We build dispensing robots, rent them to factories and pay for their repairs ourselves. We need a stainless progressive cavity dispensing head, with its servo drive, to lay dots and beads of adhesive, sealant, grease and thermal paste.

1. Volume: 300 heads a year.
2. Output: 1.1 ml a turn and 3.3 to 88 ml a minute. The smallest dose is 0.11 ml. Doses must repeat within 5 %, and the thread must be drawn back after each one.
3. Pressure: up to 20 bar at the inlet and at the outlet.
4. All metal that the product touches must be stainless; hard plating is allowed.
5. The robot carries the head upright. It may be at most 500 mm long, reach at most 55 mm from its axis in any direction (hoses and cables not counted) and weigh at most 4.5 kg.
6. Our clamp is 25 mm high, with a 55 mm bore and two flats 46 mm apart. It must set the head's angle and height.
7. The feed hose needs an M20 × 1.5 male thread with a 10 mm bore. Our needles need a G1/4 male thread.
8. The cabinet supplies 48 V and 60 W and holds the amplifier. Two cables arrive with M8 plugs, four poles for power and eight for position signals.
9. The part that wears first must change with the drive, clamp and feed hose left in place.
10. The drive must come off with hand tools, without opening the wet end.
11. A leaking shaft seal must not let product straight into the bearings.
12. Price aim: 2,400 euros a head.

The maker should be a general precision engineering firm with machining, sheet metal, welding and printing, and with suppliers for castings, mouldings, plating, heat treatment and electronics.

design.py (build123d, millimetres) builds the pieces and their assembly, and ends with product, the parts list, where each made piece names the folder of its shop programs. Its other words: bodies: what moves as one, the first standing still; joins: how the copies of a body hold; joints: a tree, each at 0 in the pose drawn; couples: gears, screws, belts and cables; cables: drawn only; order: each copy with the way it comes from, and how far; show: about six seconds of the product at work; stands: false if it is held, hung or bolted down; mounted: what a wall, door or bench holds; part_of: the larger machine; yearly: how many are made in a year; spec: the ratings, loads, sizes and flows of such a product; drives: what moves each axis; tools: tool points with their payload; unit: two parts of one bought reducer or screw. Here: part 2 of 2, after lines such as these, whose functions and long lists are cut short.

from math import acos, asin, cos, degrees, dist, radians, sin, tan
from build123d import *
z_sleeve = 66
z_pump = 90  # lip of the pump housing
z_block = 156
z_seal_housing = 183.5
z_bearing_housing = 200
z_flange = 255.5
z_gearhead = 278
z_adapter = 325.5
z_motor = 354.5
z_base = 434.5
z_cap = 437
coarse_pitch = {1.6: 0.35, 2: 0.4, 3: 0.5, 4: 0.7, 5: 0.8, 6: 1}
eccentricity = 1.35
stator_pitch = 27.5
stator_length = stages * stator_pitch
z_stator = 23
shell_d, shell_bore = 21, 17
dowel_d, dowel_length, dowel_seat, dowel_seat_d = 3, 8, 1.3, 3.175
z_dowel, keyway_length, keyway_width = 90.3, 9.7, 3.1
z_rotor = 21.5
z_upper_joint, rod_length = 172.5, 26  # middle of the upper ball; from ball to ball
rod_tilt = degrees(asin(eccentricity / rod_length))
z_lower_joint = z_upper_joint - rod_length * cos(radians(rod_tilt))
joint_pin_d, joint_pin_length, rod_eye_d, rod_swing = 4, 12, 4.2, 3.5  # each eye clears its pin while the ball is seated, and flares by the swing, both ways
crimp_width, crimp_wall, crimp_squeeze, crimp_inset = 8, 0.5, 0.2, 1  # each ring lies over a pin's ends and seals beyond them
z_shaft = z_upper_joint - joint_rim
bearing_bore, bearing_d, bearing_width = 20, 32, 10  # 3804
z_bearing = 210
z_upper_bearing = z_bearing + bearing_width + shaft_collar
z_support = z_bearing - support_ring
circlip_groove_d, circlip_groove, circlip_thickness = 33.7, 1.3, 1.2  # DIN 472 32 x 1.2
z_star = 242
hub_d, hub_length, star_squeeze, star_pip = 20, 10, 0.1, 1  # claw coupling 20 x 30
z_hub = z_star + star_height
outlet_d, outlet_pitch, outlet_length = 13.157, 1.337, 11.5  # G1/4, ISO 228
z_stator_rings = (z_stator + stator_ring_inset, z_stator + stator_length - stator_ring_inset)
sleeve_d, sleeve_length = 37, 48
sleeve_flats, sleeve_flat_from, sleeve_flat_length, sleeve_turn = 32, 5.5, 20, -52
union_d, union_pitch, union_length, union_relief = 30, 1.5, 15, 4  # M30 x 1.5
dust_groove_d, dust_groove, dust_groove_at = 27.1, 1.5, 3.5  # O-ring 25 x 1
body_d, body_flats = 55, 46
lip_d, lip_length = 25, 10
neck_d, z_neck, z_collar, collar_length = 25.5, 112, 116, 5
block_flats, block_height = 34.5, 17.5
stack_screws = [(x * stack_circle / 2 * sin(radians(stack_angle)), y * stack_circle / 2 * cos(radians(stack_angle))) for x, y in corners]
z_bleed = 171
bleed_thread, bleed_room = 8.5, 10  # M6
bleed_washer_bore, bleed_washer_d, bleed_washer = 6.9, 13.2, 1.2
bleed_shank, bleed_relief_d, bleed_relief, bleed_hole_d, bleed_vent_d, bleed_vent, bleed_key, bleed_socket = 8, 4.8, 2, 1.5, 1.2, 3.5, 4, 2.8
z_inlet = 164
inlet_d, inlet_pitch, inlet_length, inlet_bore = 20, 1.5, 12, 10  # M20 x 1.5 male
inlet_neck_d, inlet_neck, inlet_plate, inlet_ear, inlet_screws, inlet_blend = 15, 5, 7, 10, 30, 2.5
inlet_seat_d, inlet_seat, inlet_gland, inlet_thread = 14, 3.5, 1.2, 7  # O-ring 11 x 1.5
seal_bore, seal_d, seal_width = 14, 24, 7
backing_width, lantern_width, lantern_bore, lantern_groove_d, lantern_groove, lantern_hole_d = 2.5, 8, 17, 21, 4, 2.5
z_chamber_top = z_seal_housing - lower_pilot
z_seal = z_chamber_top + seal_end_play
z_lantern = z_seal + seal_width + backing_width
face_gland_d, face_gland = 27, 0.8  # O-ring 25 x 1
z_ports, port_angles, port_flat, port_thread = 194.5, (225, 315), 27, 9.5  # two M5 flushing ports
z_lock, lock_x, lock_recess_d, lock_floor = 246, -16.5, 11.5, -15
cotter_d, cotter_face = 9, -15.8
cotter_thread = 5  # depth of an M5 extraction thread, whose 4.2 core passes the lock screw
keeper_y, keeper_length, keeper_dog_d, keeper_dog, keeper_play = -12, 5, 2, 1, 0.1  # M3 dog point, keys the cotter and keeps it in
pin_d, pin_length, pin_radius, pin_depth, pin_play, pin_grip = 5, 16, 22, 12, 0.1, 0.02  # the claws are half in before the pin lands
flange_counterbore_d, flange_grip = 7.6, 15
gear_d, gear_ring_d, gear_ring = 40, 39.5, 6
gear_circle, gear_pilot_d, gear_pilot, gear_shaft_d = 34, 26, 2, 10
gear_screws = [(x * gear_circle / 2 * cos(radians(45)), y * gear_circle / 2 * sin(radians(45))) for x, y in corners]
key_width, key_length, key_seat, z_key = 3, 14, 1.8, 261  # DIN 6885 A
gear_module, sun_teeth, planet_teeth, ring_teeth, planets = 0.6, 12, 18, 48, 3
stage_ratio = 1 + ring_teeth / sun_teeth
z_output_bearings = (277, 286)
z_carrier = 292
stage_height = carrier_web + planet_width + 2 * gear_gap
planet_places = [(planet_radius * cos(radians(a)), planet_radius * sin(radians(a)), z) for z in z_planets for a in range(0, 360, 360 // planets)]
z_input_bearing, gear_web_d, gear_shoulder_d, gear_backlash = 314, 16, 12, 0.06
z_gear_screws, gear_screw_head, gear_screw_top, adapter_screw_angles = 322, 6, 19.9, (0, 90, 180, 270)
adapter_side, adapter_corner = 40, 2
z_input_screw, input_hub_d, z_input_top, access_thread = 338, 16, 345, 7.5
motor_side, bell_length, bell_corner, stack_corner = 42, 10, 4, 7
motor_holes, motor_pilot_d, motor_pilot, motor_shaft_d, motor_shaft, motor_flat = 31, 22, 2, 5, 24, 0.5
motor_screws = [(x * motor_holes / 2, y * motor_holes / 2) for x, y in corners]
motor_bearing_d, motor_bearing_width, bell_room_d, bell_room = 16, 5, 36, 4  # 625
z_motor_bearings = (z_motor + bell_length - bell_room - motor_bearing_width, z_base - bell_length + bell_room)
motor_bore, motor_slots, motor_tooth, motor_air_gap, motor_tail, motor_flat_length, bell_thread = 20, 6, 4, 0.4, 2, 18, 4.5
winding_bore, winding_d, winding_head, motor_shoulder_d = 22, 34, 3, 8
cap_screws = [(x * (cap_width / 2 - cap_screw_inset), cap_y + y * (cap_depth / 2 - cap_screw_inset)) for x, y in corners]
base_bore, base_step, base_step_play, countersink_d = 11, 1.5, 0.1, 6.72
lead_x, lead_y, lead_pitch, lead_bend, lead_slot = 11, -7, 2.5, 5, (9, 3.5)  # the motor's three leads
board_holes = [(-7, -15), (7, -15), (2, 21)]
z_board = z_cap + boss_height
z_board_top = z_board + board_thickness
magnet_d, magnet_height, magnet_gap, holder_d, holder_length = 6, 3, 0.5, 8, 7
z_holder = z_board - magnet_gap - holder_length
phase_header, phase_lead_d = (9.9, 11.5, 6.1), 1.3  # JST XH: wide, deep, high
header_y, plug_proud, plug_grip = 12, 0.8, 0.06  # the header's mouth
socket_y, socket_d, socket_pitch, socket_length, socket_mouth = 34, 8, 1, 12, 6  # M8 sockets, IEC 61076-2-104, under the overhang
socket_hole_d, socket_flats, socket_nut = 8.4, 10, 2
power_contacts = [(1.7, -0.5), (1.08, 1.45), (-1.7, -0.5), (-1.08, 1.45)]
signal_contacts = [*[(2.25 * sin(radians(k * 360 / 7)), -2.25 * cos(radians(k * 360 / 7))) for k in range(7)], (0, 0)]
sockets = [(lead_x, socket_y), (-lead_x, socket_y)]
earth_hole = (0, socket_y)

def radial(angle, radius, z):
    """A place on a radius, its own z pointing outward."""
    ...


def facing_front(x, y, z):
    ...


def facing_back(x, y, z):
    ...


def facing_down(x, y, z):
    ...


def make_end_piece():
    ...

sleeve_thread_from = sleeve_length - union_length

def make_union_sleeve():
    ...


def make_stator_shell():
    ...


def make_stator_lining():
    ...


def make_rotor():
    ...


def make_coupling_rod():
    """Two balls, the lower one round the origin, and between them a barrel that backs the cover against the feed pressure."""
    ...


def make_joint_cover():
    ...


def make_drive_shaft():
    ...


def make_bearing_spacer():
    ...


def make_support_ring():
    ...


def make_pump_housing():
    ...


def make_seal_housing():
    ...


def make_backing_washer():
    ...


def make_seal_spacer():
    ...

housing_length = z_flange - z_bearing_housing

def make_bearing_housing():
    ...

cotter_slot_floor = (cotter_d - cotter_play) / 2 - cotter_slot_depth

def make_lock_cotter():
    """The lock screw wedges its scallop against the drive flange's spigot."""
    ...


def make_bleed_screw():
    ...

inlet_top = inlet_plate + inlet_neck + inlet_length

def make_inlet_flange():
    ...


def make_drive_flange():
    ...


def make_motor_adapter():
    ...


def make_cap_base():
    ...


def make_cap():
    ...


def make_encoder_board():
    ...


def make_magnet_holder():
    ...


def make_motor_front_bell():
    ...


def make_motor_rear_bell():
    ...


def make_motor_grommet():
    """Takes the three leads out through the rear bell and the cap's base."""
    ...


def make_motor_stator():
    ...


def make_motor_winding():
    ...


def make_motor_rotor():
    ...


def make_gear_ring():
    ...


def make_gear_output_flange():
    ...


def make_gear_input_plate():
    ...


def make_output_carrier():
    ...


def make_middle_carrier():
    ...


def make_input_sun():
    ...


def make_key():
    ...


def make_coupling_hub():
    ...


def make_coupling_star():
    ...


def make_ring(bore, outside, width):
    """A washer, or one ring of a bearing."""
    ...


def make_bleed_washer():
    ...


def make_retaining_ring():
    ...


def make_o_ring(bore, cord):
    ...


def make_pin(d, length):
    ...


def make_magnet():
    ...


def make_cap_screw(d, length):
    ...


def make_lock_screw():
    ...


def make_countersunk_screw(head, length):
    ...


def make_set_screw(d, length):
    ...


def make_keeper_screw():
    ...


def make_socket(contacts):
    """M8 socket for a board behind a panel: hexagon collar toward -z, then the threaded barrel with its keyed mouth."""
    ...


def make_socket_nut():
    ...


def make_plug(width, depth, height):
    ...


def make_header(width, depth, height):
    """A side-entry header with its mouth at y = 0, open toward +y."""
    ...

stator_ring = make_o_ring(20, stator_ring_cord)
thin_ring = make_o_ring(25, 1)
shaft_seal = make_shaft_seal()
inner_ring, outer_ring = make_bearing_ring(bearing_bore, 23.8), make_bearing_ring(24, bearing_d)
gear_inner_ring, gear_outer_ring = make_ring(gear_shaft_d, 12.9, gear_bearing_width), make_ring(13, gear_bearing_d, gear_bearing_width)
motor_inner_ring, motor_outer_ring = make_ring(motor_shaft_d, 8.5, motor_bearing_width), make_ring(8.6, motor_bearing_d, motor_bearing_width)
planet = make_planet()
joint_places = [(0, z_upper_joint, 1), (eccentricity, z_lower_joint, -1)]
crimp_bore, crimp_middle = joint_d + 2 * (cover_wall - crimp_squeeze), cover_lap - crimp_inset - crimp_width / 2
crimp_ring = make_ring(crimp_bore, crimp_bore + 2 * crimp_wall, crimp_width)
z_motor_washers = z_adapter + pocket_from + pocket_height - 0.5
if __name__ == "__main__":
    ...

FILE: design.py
    assembly = Compound(children=[
        Location((0, 0, z_bearing_housing)) * make_bearing_housing(),  # Bearing housing-1
        Location((0, 0, z_shaft)) * make_drive_shaft(),  # Drive shaft-1
        *[Location((0, 0, z)) * inner_ring for z in (z_bearing, z_upper_bearing)],  # Pump bearing inner ring
        *[Location((0, 0, z)) * outer_ring for z in (z_bearing, z_upper_bearing)],  # Pump bearing outer ring
        Location((0, 0, z_bearing + bearing_width)) * make_bearing_spacer(),  # Bearing spacer-1
        facing_down(0, 0, z_bearing) * make_support_ring(),  # Support ring-1
        Location((0, 0, z_support - circlip_thickness)) * make_retaining_ring(),  # Retaining ring-1
        Location((eccentricity, 0, z_lower_joint), (0, -rod_tilt, 0)) * make_coupling_rod(),  # Coupling rod-1
        *[facing_front(x, joint_pin_length / 2, z) * make_pin(joint_pin_d, joint_pin_length) for x, z, way in joint_places],  # Joint pin
        Location((eccentricity, 0, z_lower_joint)) * make_joint_cover(),  # Joint cover-1
        *[Location((x, 0, z + way * crimp_middle - crimp_width / 2)) * crimp_ring for x, z, way in joint_places],  # Crimp ring
        Location((eccentricity, 0, z_rotor)) * make_rotor(),  # Rotor-1
        Location((0, 0, z_seal_housing)) * make_seal_housing(),  # Seal housing-1
        *[Location((0, 0, z)) * shaft_seal for z in (z_seal, z_lantern + lantern_width)],  # Shaft seal
        Location((0, 0, z_seal + seal_width)) * make_backing_washer(),  # Backing washer-1
        Location((0, 0, z_lantern)) * make_seal_spacer(),  # Seal spacer-1
        *[radial(angle, port_flat - face_gland / 2, z_ports) * make_o_ring(5, 1) for angle in port_angles],  # Port O-ring
        *[radial(angle, port_flat, z_ports) * make_cap_screw(5, 8) for angle in port_angles],  # Port screw
        Location((0, 0, z_chamber_top + face_gland / 2)) * thin_ring,  # Housing O-ring-1
        Location((0, 0, z_pump)) * make_pump_housing(),  # Pump housing-1
        *[facing_down(x, y, z_block + block_height) * make_cap_screw(4, 35) for x, y in stack_screws],  # Stack screw
        radial(180, body_flats / 2, z_bleed) * make_bleed_washer(),  # Bleed washer-1
        radial(180, body_flats / 2 + bleed_washer, z_bleed) * make_bleed_screw(),  # Bleed screw-1
        facing_back(0, block_flats / 2 - inlet_seat + inlet_gland / 2, z_inlet) * make_o_ring(11, 1.5),  # Inlet O-ring-1
        facing_back(0, block_flats / 2, z_inlet) * make_inlet_flange(),  # Inlet flange-1
        *[facing_back(side * inlet_screws / 2, block_flats / 2 + inlet_plate, z_inlet) * make_cap_screw(4, 12) for side in (-1, 1)],  # Inlet screw
        *[Location((0, 0, z)) * stator_ring for z in z_stator_rings],  # Stator O-ring
        Location((0, 0, z_stator)) * make_stator_shell(),  # Stator shell-1
        Location((0, 0, z_stator)) * make_stator_lining(),  # Stator lining-1
        Location((0, dowel_seat - (shell_d + dowel_d) / 2, z_dowel)) * make_pin(dowel_d, dowel_length),  # Stator dowel-1
        Location((0, 0, 0)) * make_end_piece(),  # End piece-1
        Location((0, 0, z_sleeve), (0, 0, sleeve_turn)) * make_union_sleeve(),  # Union sleeve-1
        Location((0, 0, z_sleeve + dust_groove_at)) * thin_ring,  # Dust ring-1
        Location((0, 0, z_flange)) * make_drive_flange(),  # Drive flange-1
        Location((0, pin_radius, z_flange + pin_depth - pin_length)) * make_pin(pin_d, pin_length),  # Locating pin-1
        facing_front(lock_x, cotter_face, z_lock) * make_lock_cotter(),  # Lock cotter-1
        Location((lock_x, keeper_y, z_lock + cotter_slot_floor + keeper_play + keeper_length)) * make_keeper_screw(),  # Keeper screw-1
        facing_front(lock_x, cotter_face, z_lock) * make_lock_screw(),  # Lock screw-1
        *[facing_down(x, y, z_gearhead - flange_grip) * make_cap_screw(4, 20) for x, y in gear_screws],  # Flange screw
        Location((0, 0, z_star)) * make_coupling_star(),  # Coupling star-1
        Location((0, 0, z_hub)) * make_coupling_hub(),  # Coupling hub-1
        radial(180, gear_shaft_d / 2 + 4, z_hub + hub_length / 2) * make_set_screw(3, 4),  # Hub set screw-1
        Location((0, 0, z_key)) * make_key(),  # Key-1
        Location((0, 0, z_gearhead)) * make_gear_output_flange(),  # Gear output flange-1
        Location((0, 0, z_gearhead + gear_ring)) * make_gear_ring(),  # Gear ring-1
        Location((0, 0, z_input_bearing)) * make_gear_input_plate(),  # Gear input plate-1
        *[Location((0, 0, z)) * gear_inner_ring for z in (*z_output_bearings, z_input_bearing)],  # Gear bearing inner ring
        *[Location((0, 0, z)) * gear_outer_ring for z in (*z_output_bearings, z_input_bearing)],  # Gear bearing outer ring
        Location((0, 0, z_carrier)) * make_output_carrier(),  # Output carrier-1
        Location((0, 0, z_carrier + stage_height)) * make_middle_carrier(),  # Middle carrier-1
        *[Location(place) * planet for place in planet_places],  # Planet
        Location((0, 0, z_input_bearing)) * make_input_sun(),  # Input sun-1
        radial(90, motor_shaft_d / 2 - motor_flat + 5, z_input_screw) * make_set_screw(4, 5),  # Input set screw-1
        Location((0, 0, z_adapter)) * make_motor_adapter(),  # Motor adapter-1
        *[radial(angle, gear_screw_top, z_gear_screws) * make_countersunk_screw(gear_screw_head, 8) for angle in adapter_screw_angles],  # Adapter screw
        radial(90, adapter_side / 2, z_input_screw) * make_set_screw(6, 6),  # Access plug-1
        Location((0, 0, z_motor)) * make_motor_front_bell(),  # Motor front bell-1
        Location((0, 0, z_motor + bell_length)) * make_motor_stator(),  # Motor stator-1
        Location((0, 0, z_motor + bell_length)) * make_motor_winding(),  # Motor winding-1
        Location((0, 0, z_base - bell_length)) * make_motor_rear_bell(),  # Motor rear bell-1
        Location((0, 0, z_base - bell_length + bell_room)) * make_motor_grommet(),  # Motor grommet-1
        Location((0, 0, z_motor)) * make_motor_rotor(),  # Motor rotor-1
        *[Location((0, 0, z)) * motor_inner_ring for z in z_motor_bearings],  # Motor bearing inner ring
        *[Location((0, 0, z)) * motor_outer_ring for z in z_motor_bearings],  # Motor bearing outer ring
        *[Location((x, y, z_motor_washers)) * make_ring(3.2, 6, 0.5) for x, y in motor_screws],  # Motor washer
        *[facing_down(x, y, z_motor_washers) * make_cap_screw(3, 10) for x, y in motor_screws],  # Motor screw
        Location((0, 0, z_holder)) * make_magnet_holder(),  # Magnet holder-1
        Location((0, 0, z_holder + holder_length - magnet_height)) * make_magnet(),  # Encoder magnet-1
        Location((0, 0, z_base)) * make_cap_base(),  # Cap base-1
        *[Location((x, y, z_cap + base_step)) * make_countersunk_screw(countersink_d, 8) for x, y in motor_screws],  # Base screw
        Location((0, 0, z_board)) * make_encoder_board(),  # Encoder board-1
        *[Location((x, y, z_board_top)) * make_cap_screw(2, 6) for x, y in board_holes],  # Board screw
        Location((*earth_hole, z_board_top)) * make_cap_screw(2, 6),  # Earth screw-1
        Location((lead_x, header_y, z_board_top), (0, 0, 180)) * make_header(*phase_header),  # Phase header-1
        Location((lead_x, header_y, z_board_top), (0, 0, 180)) * make_plug(*phase_header),  # Phase plug-1
        facing_down(*sockets[0], z_cap + base_step) * make_socket(power_contacts),  # Power socket-1
        facing_down(*sockets[1], z_cap + base_step) * make_socket(signal_contacts),  # Signal socket-1
        *[facing_down(x, y, z_base) * make_socket_nut() for x, y in sockets],  # Socket nut
        Location((0, 0, z_cap)) * make_cap(),  # Cap-1
        *[facing_down(x, y, z_base) * make_cap_screw(1.6, 6) for x, y in cap_screws],  # Cap screw
    ])


# ================================================================ product
def made(folder, material, finish="stainless steel", **more):
    return {"folder": folder, "material": material, "finish": finish, **more}


def bought(name, finish, material, grams, **more):
    return {"bought": name, "finish": finish, "material": material, "grams": grams, **more}


def stainless(name):
    return {"bought": name, "finish": "stainless steel", "material": "stainless steel 316"}


def o_ring(size, compound="FKM"):
    return {"bought": f"ORING {size}", "material": f"rubber {compound}"}


def thread(male, d, start, end, pitch=None):
    return {"male": male, "d": d, "pitch": pitch or coarse_pitch[d], "from": list(start), "to": list(end)}


def copies(name, count):
    return [f"{name}-{k + 1}" for k in range(count)]


def put(names, way=None, travel=20, **more):
    step = {"put": [names] if isinstance(names, str) else names, **more}
    return {**step, "from": list(way), "travel": travel} if way else step


def outward(angle, length=1):
    return [length * cos(radians(angle)), length * sin(radians(angle)), 0]


def hinge(name, on, moves, at, **more):
    return {"name": name, "type": "hinge", "on": on, "moves": moves, "at": list(at), "axis": [0, 0, 1], **more}


up, down, front, back = [0, 0, 1], [0, 0, -1], [0, -1, 0], [0, 1, 0]
over_rotor = [[eccentricity, 0, z_lower_joint - z_upper_joint], [0, 0, -140]]
motor = "brushless servo motor NEMA 17, 42 x 80, 48 V 60 W, 0.2 N m, with rear shaft"
gearhead = "planetary gearbox size 40, two stages, 25:1, 10 N m"
pump_bearing = "double-row ball bearing 3804-2Z, 20 x 32 x 10"
gearhead_parts = [
    "Gear ring-1", "Gear output flange-1", "Gear input plate-1", "Output carrier-1", "Middle carrier-1", "Input sun-1", "Key-1",
    *copies("Planet", 2 * planets), *copies("Gear bearing inner ring", 3), *copies("Gear bearing outer ring", 3)]
motor_parts = [
    "Motor stator-1", "Motor front bell-1", "Motor rear bell-1", "Motor winding-1", "Motor grommet-1", "Motor rotor-1",
    *copies("Motor bearing inner ring", 2), *copies("Motor bearing outer ring", 2)]

product = {
    "name": "Progressive cavity dispensing head, 1.1 ml a turn",
    "yearly": 300,
    "pieces": {
        "Bearing housing": made("bearing_housing", "stainless steel 303", threads=[
            thread(False, 3, (lock_x, keeper_y, housing_length), (lock_x, keeper_y, z_lock + cotter_d / 2 - z_bearing_housing))]),
        "Drive shaft": made("drive_shaft", "stainless steel 316"),  # hard chrome on the seals' track only
        "Bearing spacer": made("bearing_spacer", "stainless steel 303"),
        "Support ring": made("support_ring", "stainless steel 303"),
        "Coupling rod": made("coupling_rod", "stainless steel 420"),  # hardened, with chromed balls; it only rocks in its sockets, in grease
        "Rotor": made("rotor", "stainless steel 316", "chrome"),
        "Seal housing": made("seal_housing", "stainless steel 316"),
        "Backing washer": made("backing_washer", "stainless steel 316"),
        "Seal spacer": made("seal_spacer", "stainless steel 316"),
        "Pump housing": made("pump_housing", "stainless steel 316", threads=[
            thread(True, union_d, (0, 0, lip_length), (0, 0, z_neck - z_pump), union_pitch),
            thread(False, 6, (-body_flats / 2, 0, z_bleed - z_pump), (bleed_thread - body_flats / 2, 0, z_bleed - z_pump))]),
        "Bleed screw": made("bleed_screw", "stainless steel 316", threads=[thread(True, 6, (0, 0, -bleed_relief), (0, 0, -bleed_shank))]),
        "Inlet flange": made("inlet_flange", "stainless steel 316", threads=[thread(True, inlet_d, (0, 0, inlet_top - inlet_length), (0, 0, inlet_top), inlet_pitch)]),
        "Stator shell": made("stator_shell", "stainless steel 316"),
        "Stator lining": made("stator_lining", "rubber FKM", "black rubber"),
        "End piece": made("end_piece", "stainless steel 316", threads=[thread(True, outlet_d, (0, 0, 0), (0, 0, outlet_length), outlet_pitch)]),
        "Union sleeve": made("union_sleeve", "stainless steel 303", threads=[thread(False, union_d, (0, 0, sleeve_length), (0, 0, sleeve_thread_from), union_pitch)]),
        "Drive flange": made("drive_flange", "stainless steel 303"),
        "Lock cotter": made("lock_cotter", "stainless steel 303", threads=[thread(False, 5, (0, 0, 0), (0, 0, -cotter_thread))]),
        "Motor adapter": made("motor_adapter", "aluminium 6061-T6", "aluminium"),
        "Magnet holder": made("magnet_holder", "brass C360", "brass"),
        "Cap base": made("cap_base", "aluminium 6061-T6", "black anodised"),
        "Cap": made("cap", "aluminium 6061-T6", "black anodised"),
        "Encoder board": made("encoder_board", "FR4", "green plastic"),
        "Motor front bell": bought(motor, "#2b2b30 paint", "aluminium", 32, threads=[thread(False, 3, (x, y, 0), (x, y, bell_thread)) for x, y in motor_screws]),
        "Motor rear bell": bought(motor, "#1c1c20 paint", "aluminium", 30, threads=[
            thread(False, 3, (x, y, bell_length), (x, y, bell_length - bell_thread)) for x, y in motor_screws]),
        "Motor stator": bought(motor, "#222226 paint", "steel", 345),
        "Motor winding": bought(motor, "copper", "copper", 60),
        "Motor grommet": bought(motor, "black rubber", "rubber NBR", 0.3),
        "Motor rotor": bought(motor, "steel", "steel", 135),  # one solid with its magnets
        "Motor bearing inner ring": bought(motor, "steel", "steel", 1.5),
        "Motor bearing outer ring": bought(motor, "steel", "steel", 3.5),
        "Gear ring": bought(gearhead, "#5c5a60 paint", "steel", 175),
        "Gear output flange": bought(gearhead, "aluminium", "aluminium", 30, threads=[thread(False, 4, (x, y, 0), (x, y, gear_ring)) for x, y in gear_screws]),
        "Gear input plate": bought(gearhead, "aluminium", "aluminium", 10),
        "Output carrier": bought(gearhead, "steel", "hardened steel", 39),
        "Middle carrier": bought(gearhead, "steel", "hardened steel", 17),
        "Input sun": bought(gearhead, "steel", "hardened steel", 36, threads=[
            thread(False, 4, (0, input_hub_d / 2, z_input_screw - z_input_bearing), (0, motor_shaft_d / 2, z_input_screw - z_input_bearing))]),
        "Planet": bought(gearhead, "steel", "hardened steel", 4),
        "Key": bought(gearhead, "steel", "steel", 1),
        "Gear bearing inner ring": bought(gearhead, "steel", "steel", 2),
        "Gear bearing outer ring": bought(gearhead, "steel", "steel", 3.5),
        "Coupling hub": bought("claw coupling hub, size 9, bore 10 with keyway", "aluminium", "aluminium", 8, threads=[
            thread(False, 3, (-hub_d / 2, 0, hub_length / 2), (-gear_shaft_d / 2, 0, hub_length / 2))]),
        "Coupling star": bought("elastomer coupling star, size 9, 98 Shore A, 5 N m", "red rubber", "TPU", 1.7),  # its crowned legs are drawn straight
        "Pump bearing inner ring": bought(pump_bearing, "steel", "bearing steel", 8),  # every bearing is drawn as two rings, without balls or shields
        "Pump bearing outer ring": bought(pump_bearing, "steel", "bearing steel", 14),
        "Retaining ring": bought("retaining ring (circlip) DIN 472 32 x 1.2", "blackened steel", "spring steel", 2.2, flexible=True),
        "Joint pin": bought("hardened dowel pin ISO 8734 4 x 12, C1", "stainless steel", "stainless steel 420", 1.2),
        "Joint cover": bought("FKM hose 12 x 1, cut to 39", "black rubber", "rubber FKM", 3),
        "Crimp ring": bought("stepless crimp ring 8 x 0.5, closed from 16 to 14.6", "stainless steel", "stainless steel 316", 1.5),
        "Shaft seal": bought("rotary shaft lip seal 14 x 24 x 7, FKM with PTFE lip, 25 bar", "brown rubber", "rubber FKM", 3),  # with a steel insert
        "Port O-ring": o_ring("5x1"),
        "Housing O-ring": o_ring("25x1"),
        "Dust ring": o_ring("25x1", "NBR"),
        "Stator O-ring": o_ring("20x1.5"),
        "Inlet O-ring": o_ring("11x1.5"),
        "Bleed washer": bought("self-centring bonded sealing washer 6.9 x 13.2 x 1.2, stainless with FKM lip", "stainless steel", "stainless steel 316", 0.9),
        "Stator dowel": stainless("ISO2338 3x8"),
        "Locating pin": stainless("ISO2338 5x16"),
        "Keeper screw": bought("dog point set screw ISO 4028 M3 x 5", "stainless steel", "stainless steel 316", 0.2, threads=[
            thread(True, 3, (0, 0, 0), (0, 0, keeper_dog - keeper_length))]),
        "Port screw": stainless("ISO4762 M5x8"),
        "Stack screw": stainless("ISO4762 M4x35"),
        "Inlet screw": stainless("ISO4762 M4x12"),
        "Lock screw": stainless("ISO7380 M4x35"),  # with a nylon locking patch
        "Flange screw": stainless("ISO4762 M4x20"),
        "Hub set screw": {"bought": "ISO4026 M3x4"},
        "Input set screw": {"bought": "ISO4026 M4x5"},
        "Access plug": stainless("ISO4026 M6x6"),
        "Adapter screw": bought("countersunk socket screw DIN 7991 M3 x 8", "#5c5a60 paint", "steel", 0.5, threads=[thread(True, 3, (0, 0, -1.5), (0, 0, -8))]),
        "Motor washer": bought("small washer ISO 7092 M3, 3.2 x 6 x 0.5", "stainless steel", "stainless steel 304", 0.1),
        "Motor screw": stainless("ISO4762 M3x10"),
        "Base screw": stainless("ISO10642 M3x8"),
        "Board screw": stainless("ISO4762 M2x6"),
        "Cap screw": {"bought": "ISO4762 M1.6x6", "finish": "blackened steel"},
        "Encoder magnet": {"bought": "MAGNET 6x3"},  # N48, magnetised across its diameter: 42 mT at the chip
        "Phase header": bought("side-entry header JST S3B-XH-A, 3 A", "white plastic", "PA6", 0.6),  # drawn without its pins
        "Phase plug": bought("keyed plug JST XHP-3, 3 A", "white plastic", "PA6", 0.3),
        "Power socket": bought("M8 panel socket with solder pins, 4 poles, 60 V 4 A", "nickel", "brass", 4, threads=[thread(True, socket_d, (0, 0, 0), (0, 0, socket_length), socket_pitch)]),
        "Signal socket": bought("M8 panel socket with solder pins, 8 poles, 30 V 1.5 A", "nickel", "brass", 4, threads=[thread(True, socket_d, (0, 0, 0), (0, 0, socket_length), socket_pitch)]),
        "Socket nut": bought("lock nut for an M8 panel socket, fine thread", "nickel", "brass", 0.6, threads=[thread(False, socket_d, (0, 0, 0), (0, 0, socket_nut), socket_pitch)]),
        "Earth screw": stainless("ISO4762 M2x6"),
    },
    "bodies": {
        "housing": ["Bearing housing-1"],
        "pump shaft": [
            "Drive shaft-1", "Joint pin-1", *copies("Pump bearing inner ring", 2), "Coupling star-1", "Coupling hub-1", "Hub set screw-1", "Key-1",
            "Output carrier-1", *copies("Gear bearing inner ring", 2)],
        "joint cover": ["Joint cover-1", *copies("Crimp ring", 2)],
        "coupling rod": ["Coupling rod-1"],
        "rotor": ["Rotor-1", "Joint pin-2"],
        "middle carrier": ["Middle carrier-1"],
        "motor shaft": [
            "Motor rotor-1", *copies("Motor bearing inner ring", 2), "Input sun-1", "Input set screw-1", "Gear bearing inner ring-3",
            "Magnet holder-1", "Encoder magnet-1"],
        **{f"planet {k + 1}": [f"Planet-{k + 1}"] for k in range(2 * planets)},
    },
    "joins": [
        *[[ring, "Drive shaft-1", "press"] for ring in copies("Pump bearing inner ring", 2)],
        ["Joint pin-1", "Drive shaft-1", "press"],
        ["Joint pin-2", "Rotor-1", "press"],
        *[[ring, "Joint cover-1", "crimp"] for ring in copies("Crimp ring", 2)],
        *[[seal, "Seal housing-1", "press"] for seal in copies("Shaft seal", 2)],
        ["Stator lining-1", "Stator shell-1", "overmould"],
        ["Stator dowel-1", "Stator shell-1", "glue"],
        ["Locating pin-1", "Drive flange-1", "press"],
        ["Coupling star-1", "Drive shaft-1", "press"],
        ["Coupling star-1", "Coupling hub-1", "press"],
        ["Magnet holder-1", "Motor rotor-1", "glue"],
        ["Encoder magnet-1", "Magnet holder-1", "glue"],
        *[[name, "Encoder board-1", "solder"] for name in ("Phase header-1", "Power socket-1", "Signal socket-1")],
        # Medium-strength thread locker, which a key undoes; all other screws and nuts but the bleed, port and lock screws have it too
        ["Keeper screw-1", "Bearing housing-1", "glue"],
        ["Hub set screw-1", "Coupling hub-1", "glue"],
        ["Input set screw-1", "Input sun-1", "glue"],
        ["Access plug-1", "Motor adapter-1", "glue"],
        ["Phase plug-1", "Phase header-1", "press"],  # it latches, and comes out by hand
    ],
    # Rod and rotor turn with the pump shaft while the rotor's axis, and with it the rod's lean, goes round once the other way.
    "joints": [
        hinge("pump", "housing", "pump shaft", (0, 0, z_upper_bearing)),
        hinge("orbit", "pump shaft", "joint cover", (0, 0, z_upper_joint)),
        hinge("rod", "joint cover", "coupling rod", (0, 0, z_upper_joint), axis=[-sin(radians(rod_tilt)), 0, cos(radians(rod_tilt))]),
        hinge("rotor", "joint cover", "rotor", (eccentricity, 0, z_lower_joint)),
        hinge("middle carrier", "housing", "middle carrier", (0, 0, z_carrier + stage_height)),
        hinge("motor", "housing", "motor shaft", (0, 0, z_motor)),
        *[hinge(f"planet {k + 1}", "pump shaft" if k < planets else "middle carrier", f"planet {k + 1}", place) for k, place in enumerate(planet_places)],
    ],
    "couples": [
        {"follows": "motor", "drive": "middle carrier", "ratio": stage_ratio, "between": ["Input sun-1", "Middle carrier-1"], "unit": True},
        {"follows": "middle carrier", "drive": "pump", "ratio": stage_ratio, "between": ["Middle carrier-1", "Output carrier-1"], "unit": True},
        *[{"follows": f"planet {k + 1}", "drive": "pump" if k < planets else "middle carrier", "ratio": -ring_teeth / planet_teeth,
           "between": [f"Planet-{k + 1}", "Output carrier-1" if k < planets else "Middle carrier-1"], "unit": True} for k in range(2 * planets)],
        {"follows": "orbit", "drive": "pump", "ratio": -2, "between": ["Rotor-1", "Stator lining-1"]},
        {"follows": "rod", "drive": "pump", "ratio": 2, "between": ["Coupling rod-1", "Joint pin-1"]},
        {"follows": "rotor", "drive": "rod", "ratio": 1, "between": ["Joint pin-2", "Coupling rod-1"]},
    ],
    "drives": [{"joint": "pump", "by": ["Motor stator-1", "Motor rotor-1"], "rated": 3, "peak": 5, "speed": 540, "brake": False}],  # 90 rpm; 88 ml/min takes 81, the rest is for slip
    "tools": [{"on": "End piece-1", "at": [0, 0, 0], "payload_kg": 0}],
    # The servo amplifier, its fused extra-low-voltage supply and the stop button are in the controller's cabinet; the stop cuts the three phases there.
    # The motor bears 1.8 A; the amplifier's limits give the drive's 3 and 5 N m, which are for breaking the stator free.
    # A blocked needle or shut feed trips the amplifier at 0.35 N m (20 bar) over the running torque that it learns while purging.
    # 48 V, 1.2 A, 2 A peak: amplifier - Power socket - board - Phase header - Phase plug - three 0.34 mm2 leads - Motor winding.
    # Earth: cabinet - the fourth pole of Power socket - board - Earth screw on its bare boss - Cap base - Base screws in bare countersinks - motor frame.
    # 5 V, 150 mA: amplifier - two poles of Signal socket - board - resettable fuse and clamp diode - encoder chip and RS-422 line driver.
    # Encoder A, B, index: line driver - the other six poles of Signal socket - three twisted pairs - the amplifier's 120 ohm inputs; it phases the motor at power-up.
    # The screens of both cables end on the sockets' shells, whose collars bear on bare spots of Cap base. No brake, no fan.
    "cables": [
        *[{"d": phase_lead_d, "finish": f"{colour} plastic", "through": [
            ["housing", [lead_x + k * lead_pitch, lead_y, z_base - bell_length + winding_head], up],
            ["housing", [lead_x + k * lead_pitch, lead_y, z_board_top], up],
            ["housing", [lead_x + k * lead_pitch, lead_y + lead_bend, z_board_top + lead_bend], back],
            ["housing", [lead_x + k * lead_pitch, header_y - plug_proud, z_board_top + phase_header[2] / 2], back]]}
          for k, colour in ((-1, "red"), (0, "yellow"), (1, "blue"))],
    ],
    "order": [
        put("Bearing housing-1"),
        put("Lock cotter-1", front, 30),  # with anti-seize on its barrel and scallop
        put("Keeper screw-1", up),  # run down to the slot's floor and eased a quarter turn
        {"group": "shaft train", "steps": [
            put("Drive shaft-1"),
            put(["Pump bearing inner ring-1", "Pump bearing outer ring-1"], down, 80),
            put("Bearing spacer-1", up, 35),
            put(["Pump bearing inner ring-2", "Pump bearing outer ring-2"], up, 30)]},
        put("@shaft train", down, 55),
        put("Support ring-1", down, 70),
        put("Retaining ring-1", down, 70),
        {"group": "seal unit", "steps": [
            put("Seal housing-1"),
            *[put(name, down, 30) for name in ("Shaft seal-2", "Seal spacer-1", "Backing washer-1", "Shaft seal-1", "Housing O-ring-1")],
            *[put(f"Port {name}-{k + 1}", outward(angle)) for k, angle in enumerate(port_angles) for name in ("O-ring", "screw")]]},
        put("@seal unit", down, 65),  # the room between the seals is then filled with barrier oil
        put("Coupling rod-1", down),
        put("Joint pin-1", front),  # pressed in with the socket backed in a vee
        put("Rotor-1", down),
        put("Joint pin-2", front),
        # Both joints are packed with grease, free of air. To change the rotor, the rings are cut, the cover is drawn off and a pin is pressed out.
        put("Joint cover-1", path=over_rotor),
        put("Crimp ring-1", path=over_rotor),
        put("Crimp ring-2", down, 140),
        {"group": "pump body", "steps": [put("Pump housing-1"), put("Stator O-ring-2", down, 45)]},  # both stator O-rings are greased
        put("@pump body", down, 170),
        put(copies("Stack screw", 4), down, 40),
        put("Bleed washer-1", outward(180)),
        put("Bleed screw-1", outward(180)),  # 2 N m seals it
        put("Inlet O-ring-1", back),
        put("Inlet flange-1", back),  # it may stay on: undone by turns through its key holes, the rear stack screws draw the pump housing off its pilot
        put(copies("Inlet screw", 2), back, 35),
        {"group": "stator", "steps": [put("Stator shell-1"), put("Stator lining-1", up, 115)]},  # not slid in but moulded in its shell
        # The dowel is bonded in beforehand; the stator is held in line with the keyway and drawn on by turning the shaft
        put("@stator", down, 115, lead=stator_pitch, at=[0, 0, z_stator]),
        put("Stator dowel-1", front),
        {"group": "outlet", "steps": [put("End piece-1"), put("Stator O-ring-1", up, 80)]},
        put("@outlet", down, 85),
        {"group": "union", "steps": [put("Union sleeve-1"), put("Dust ring-1", down)]},
        put("@union", down, 120),  # with anti-seize; it draws the lower O-ring onto the shell, and 10 N m clamps the shell between both shoulders
        put("Coupling star-1", up),
        {"group": "servo", "steps": [
            put(motor_parts),
            put("Magnet holder-1", up),
            put("Encoder magnet-1", up),
            put("Cap base-1", up),  # the leads are threaded through before their contacts are clicked into the plug
            put(copies("Base screw", 4), up),
            {"group": "board", "steps": [put("Encoder board-1"), put("Phase header-1", up), put(["Power socket-1", "Signal socket-1"], down)]},
            put("@board", up),
            put(copies("Socket nut", 2), down, 90),
            put([*copies("Board screw", 3), "Earth screw-1"], up),
            put("Phase plug-1", path=[[0, -8, 0], [0, 0, 10]]),
            put("Cap-1", up),
            put(copies("Cap screw", 4), down, 90)]},
        {"group": "drive", "steps": [
            put(gearhead_parts),
            put("Coupling hub-1", down),
            put("Hub set screw-1", outward(180)),
            put("Motor adapter-1", up, 30),
            *[put(f"Adapter screw-{k + 1}", outward(angle)) for k, angle in enumerate(adapter_screw_angles)],
            put("@servo", up, 30),
            *[put(f"Motor washer-{k + 1}", outward(45 + 90 * k)) for k in range(4)],
            *[put(f"Motor screw-{k + 1}", path=[[0, 0, -10.3], outward(45 + 90 * k, 15)]) for k in range(4)],
            put("Input set screw-1", back),
            put("Access plug-1", back),
            {"group": "flange", "steps": [put("Drive flange-1"), put("Locating pin-1", down, 30)]},  # pressed in while a nest backs the flange's cone and upper face
            put("@flange", down, 40),
            put(copies("Flange screw", 4), down, 45)]},
        put("@drive", up),  # with anti-seize on its spigot; turned until the claws drop in, then until the pin does
        put("Lock screw-1", front, 50),
    ],
    "show": [
        {"move": {"pump": 1440}, "seconds": 3, "steady": True},
        {"move": {"pump": 1380}, "seconds": 1},
        {"move": {"pump": 1476}, "seconds": 1},
        {"move": {"pump": 1416}, "seconds": 1},
    ],
    "stands": False,
    "mounted": ["Bearing housing-1"],  # in a clamp that belongs to the robot: the round centres it, the flats clock it and their run-outs rest on the clamp's edge
    "part_of": "dispensing robot",
    "spec": {
        "size": [None, None, 457],
        "grams": 3300,
        "volts": 48,
        "watts": 60,
        "mates": [["End piece-1", "G1/4"], ["Inlet flange-1", "M20x1.5"], ["Motor adapter-1", "NEMA 17"]],
        "loads": [{"in": "Pump housing-1", "bar": 20}, {"in": "End piece-1", "bar": 20}, {"joint": "pump", "newton_metres": 3}],
        "flows": [
            {"of": "adhesive", "bar": 20, "in": [0, block_flats / 2 + inlet_top - 2, z_inlet], "out": [-7, 0, z_stator + stator_length + 2]},
            {"of": "adhesive", "bar": 20, "in": [-5, 0, z_stator - 2], "out": [0, 0, 1]}],
    },
}
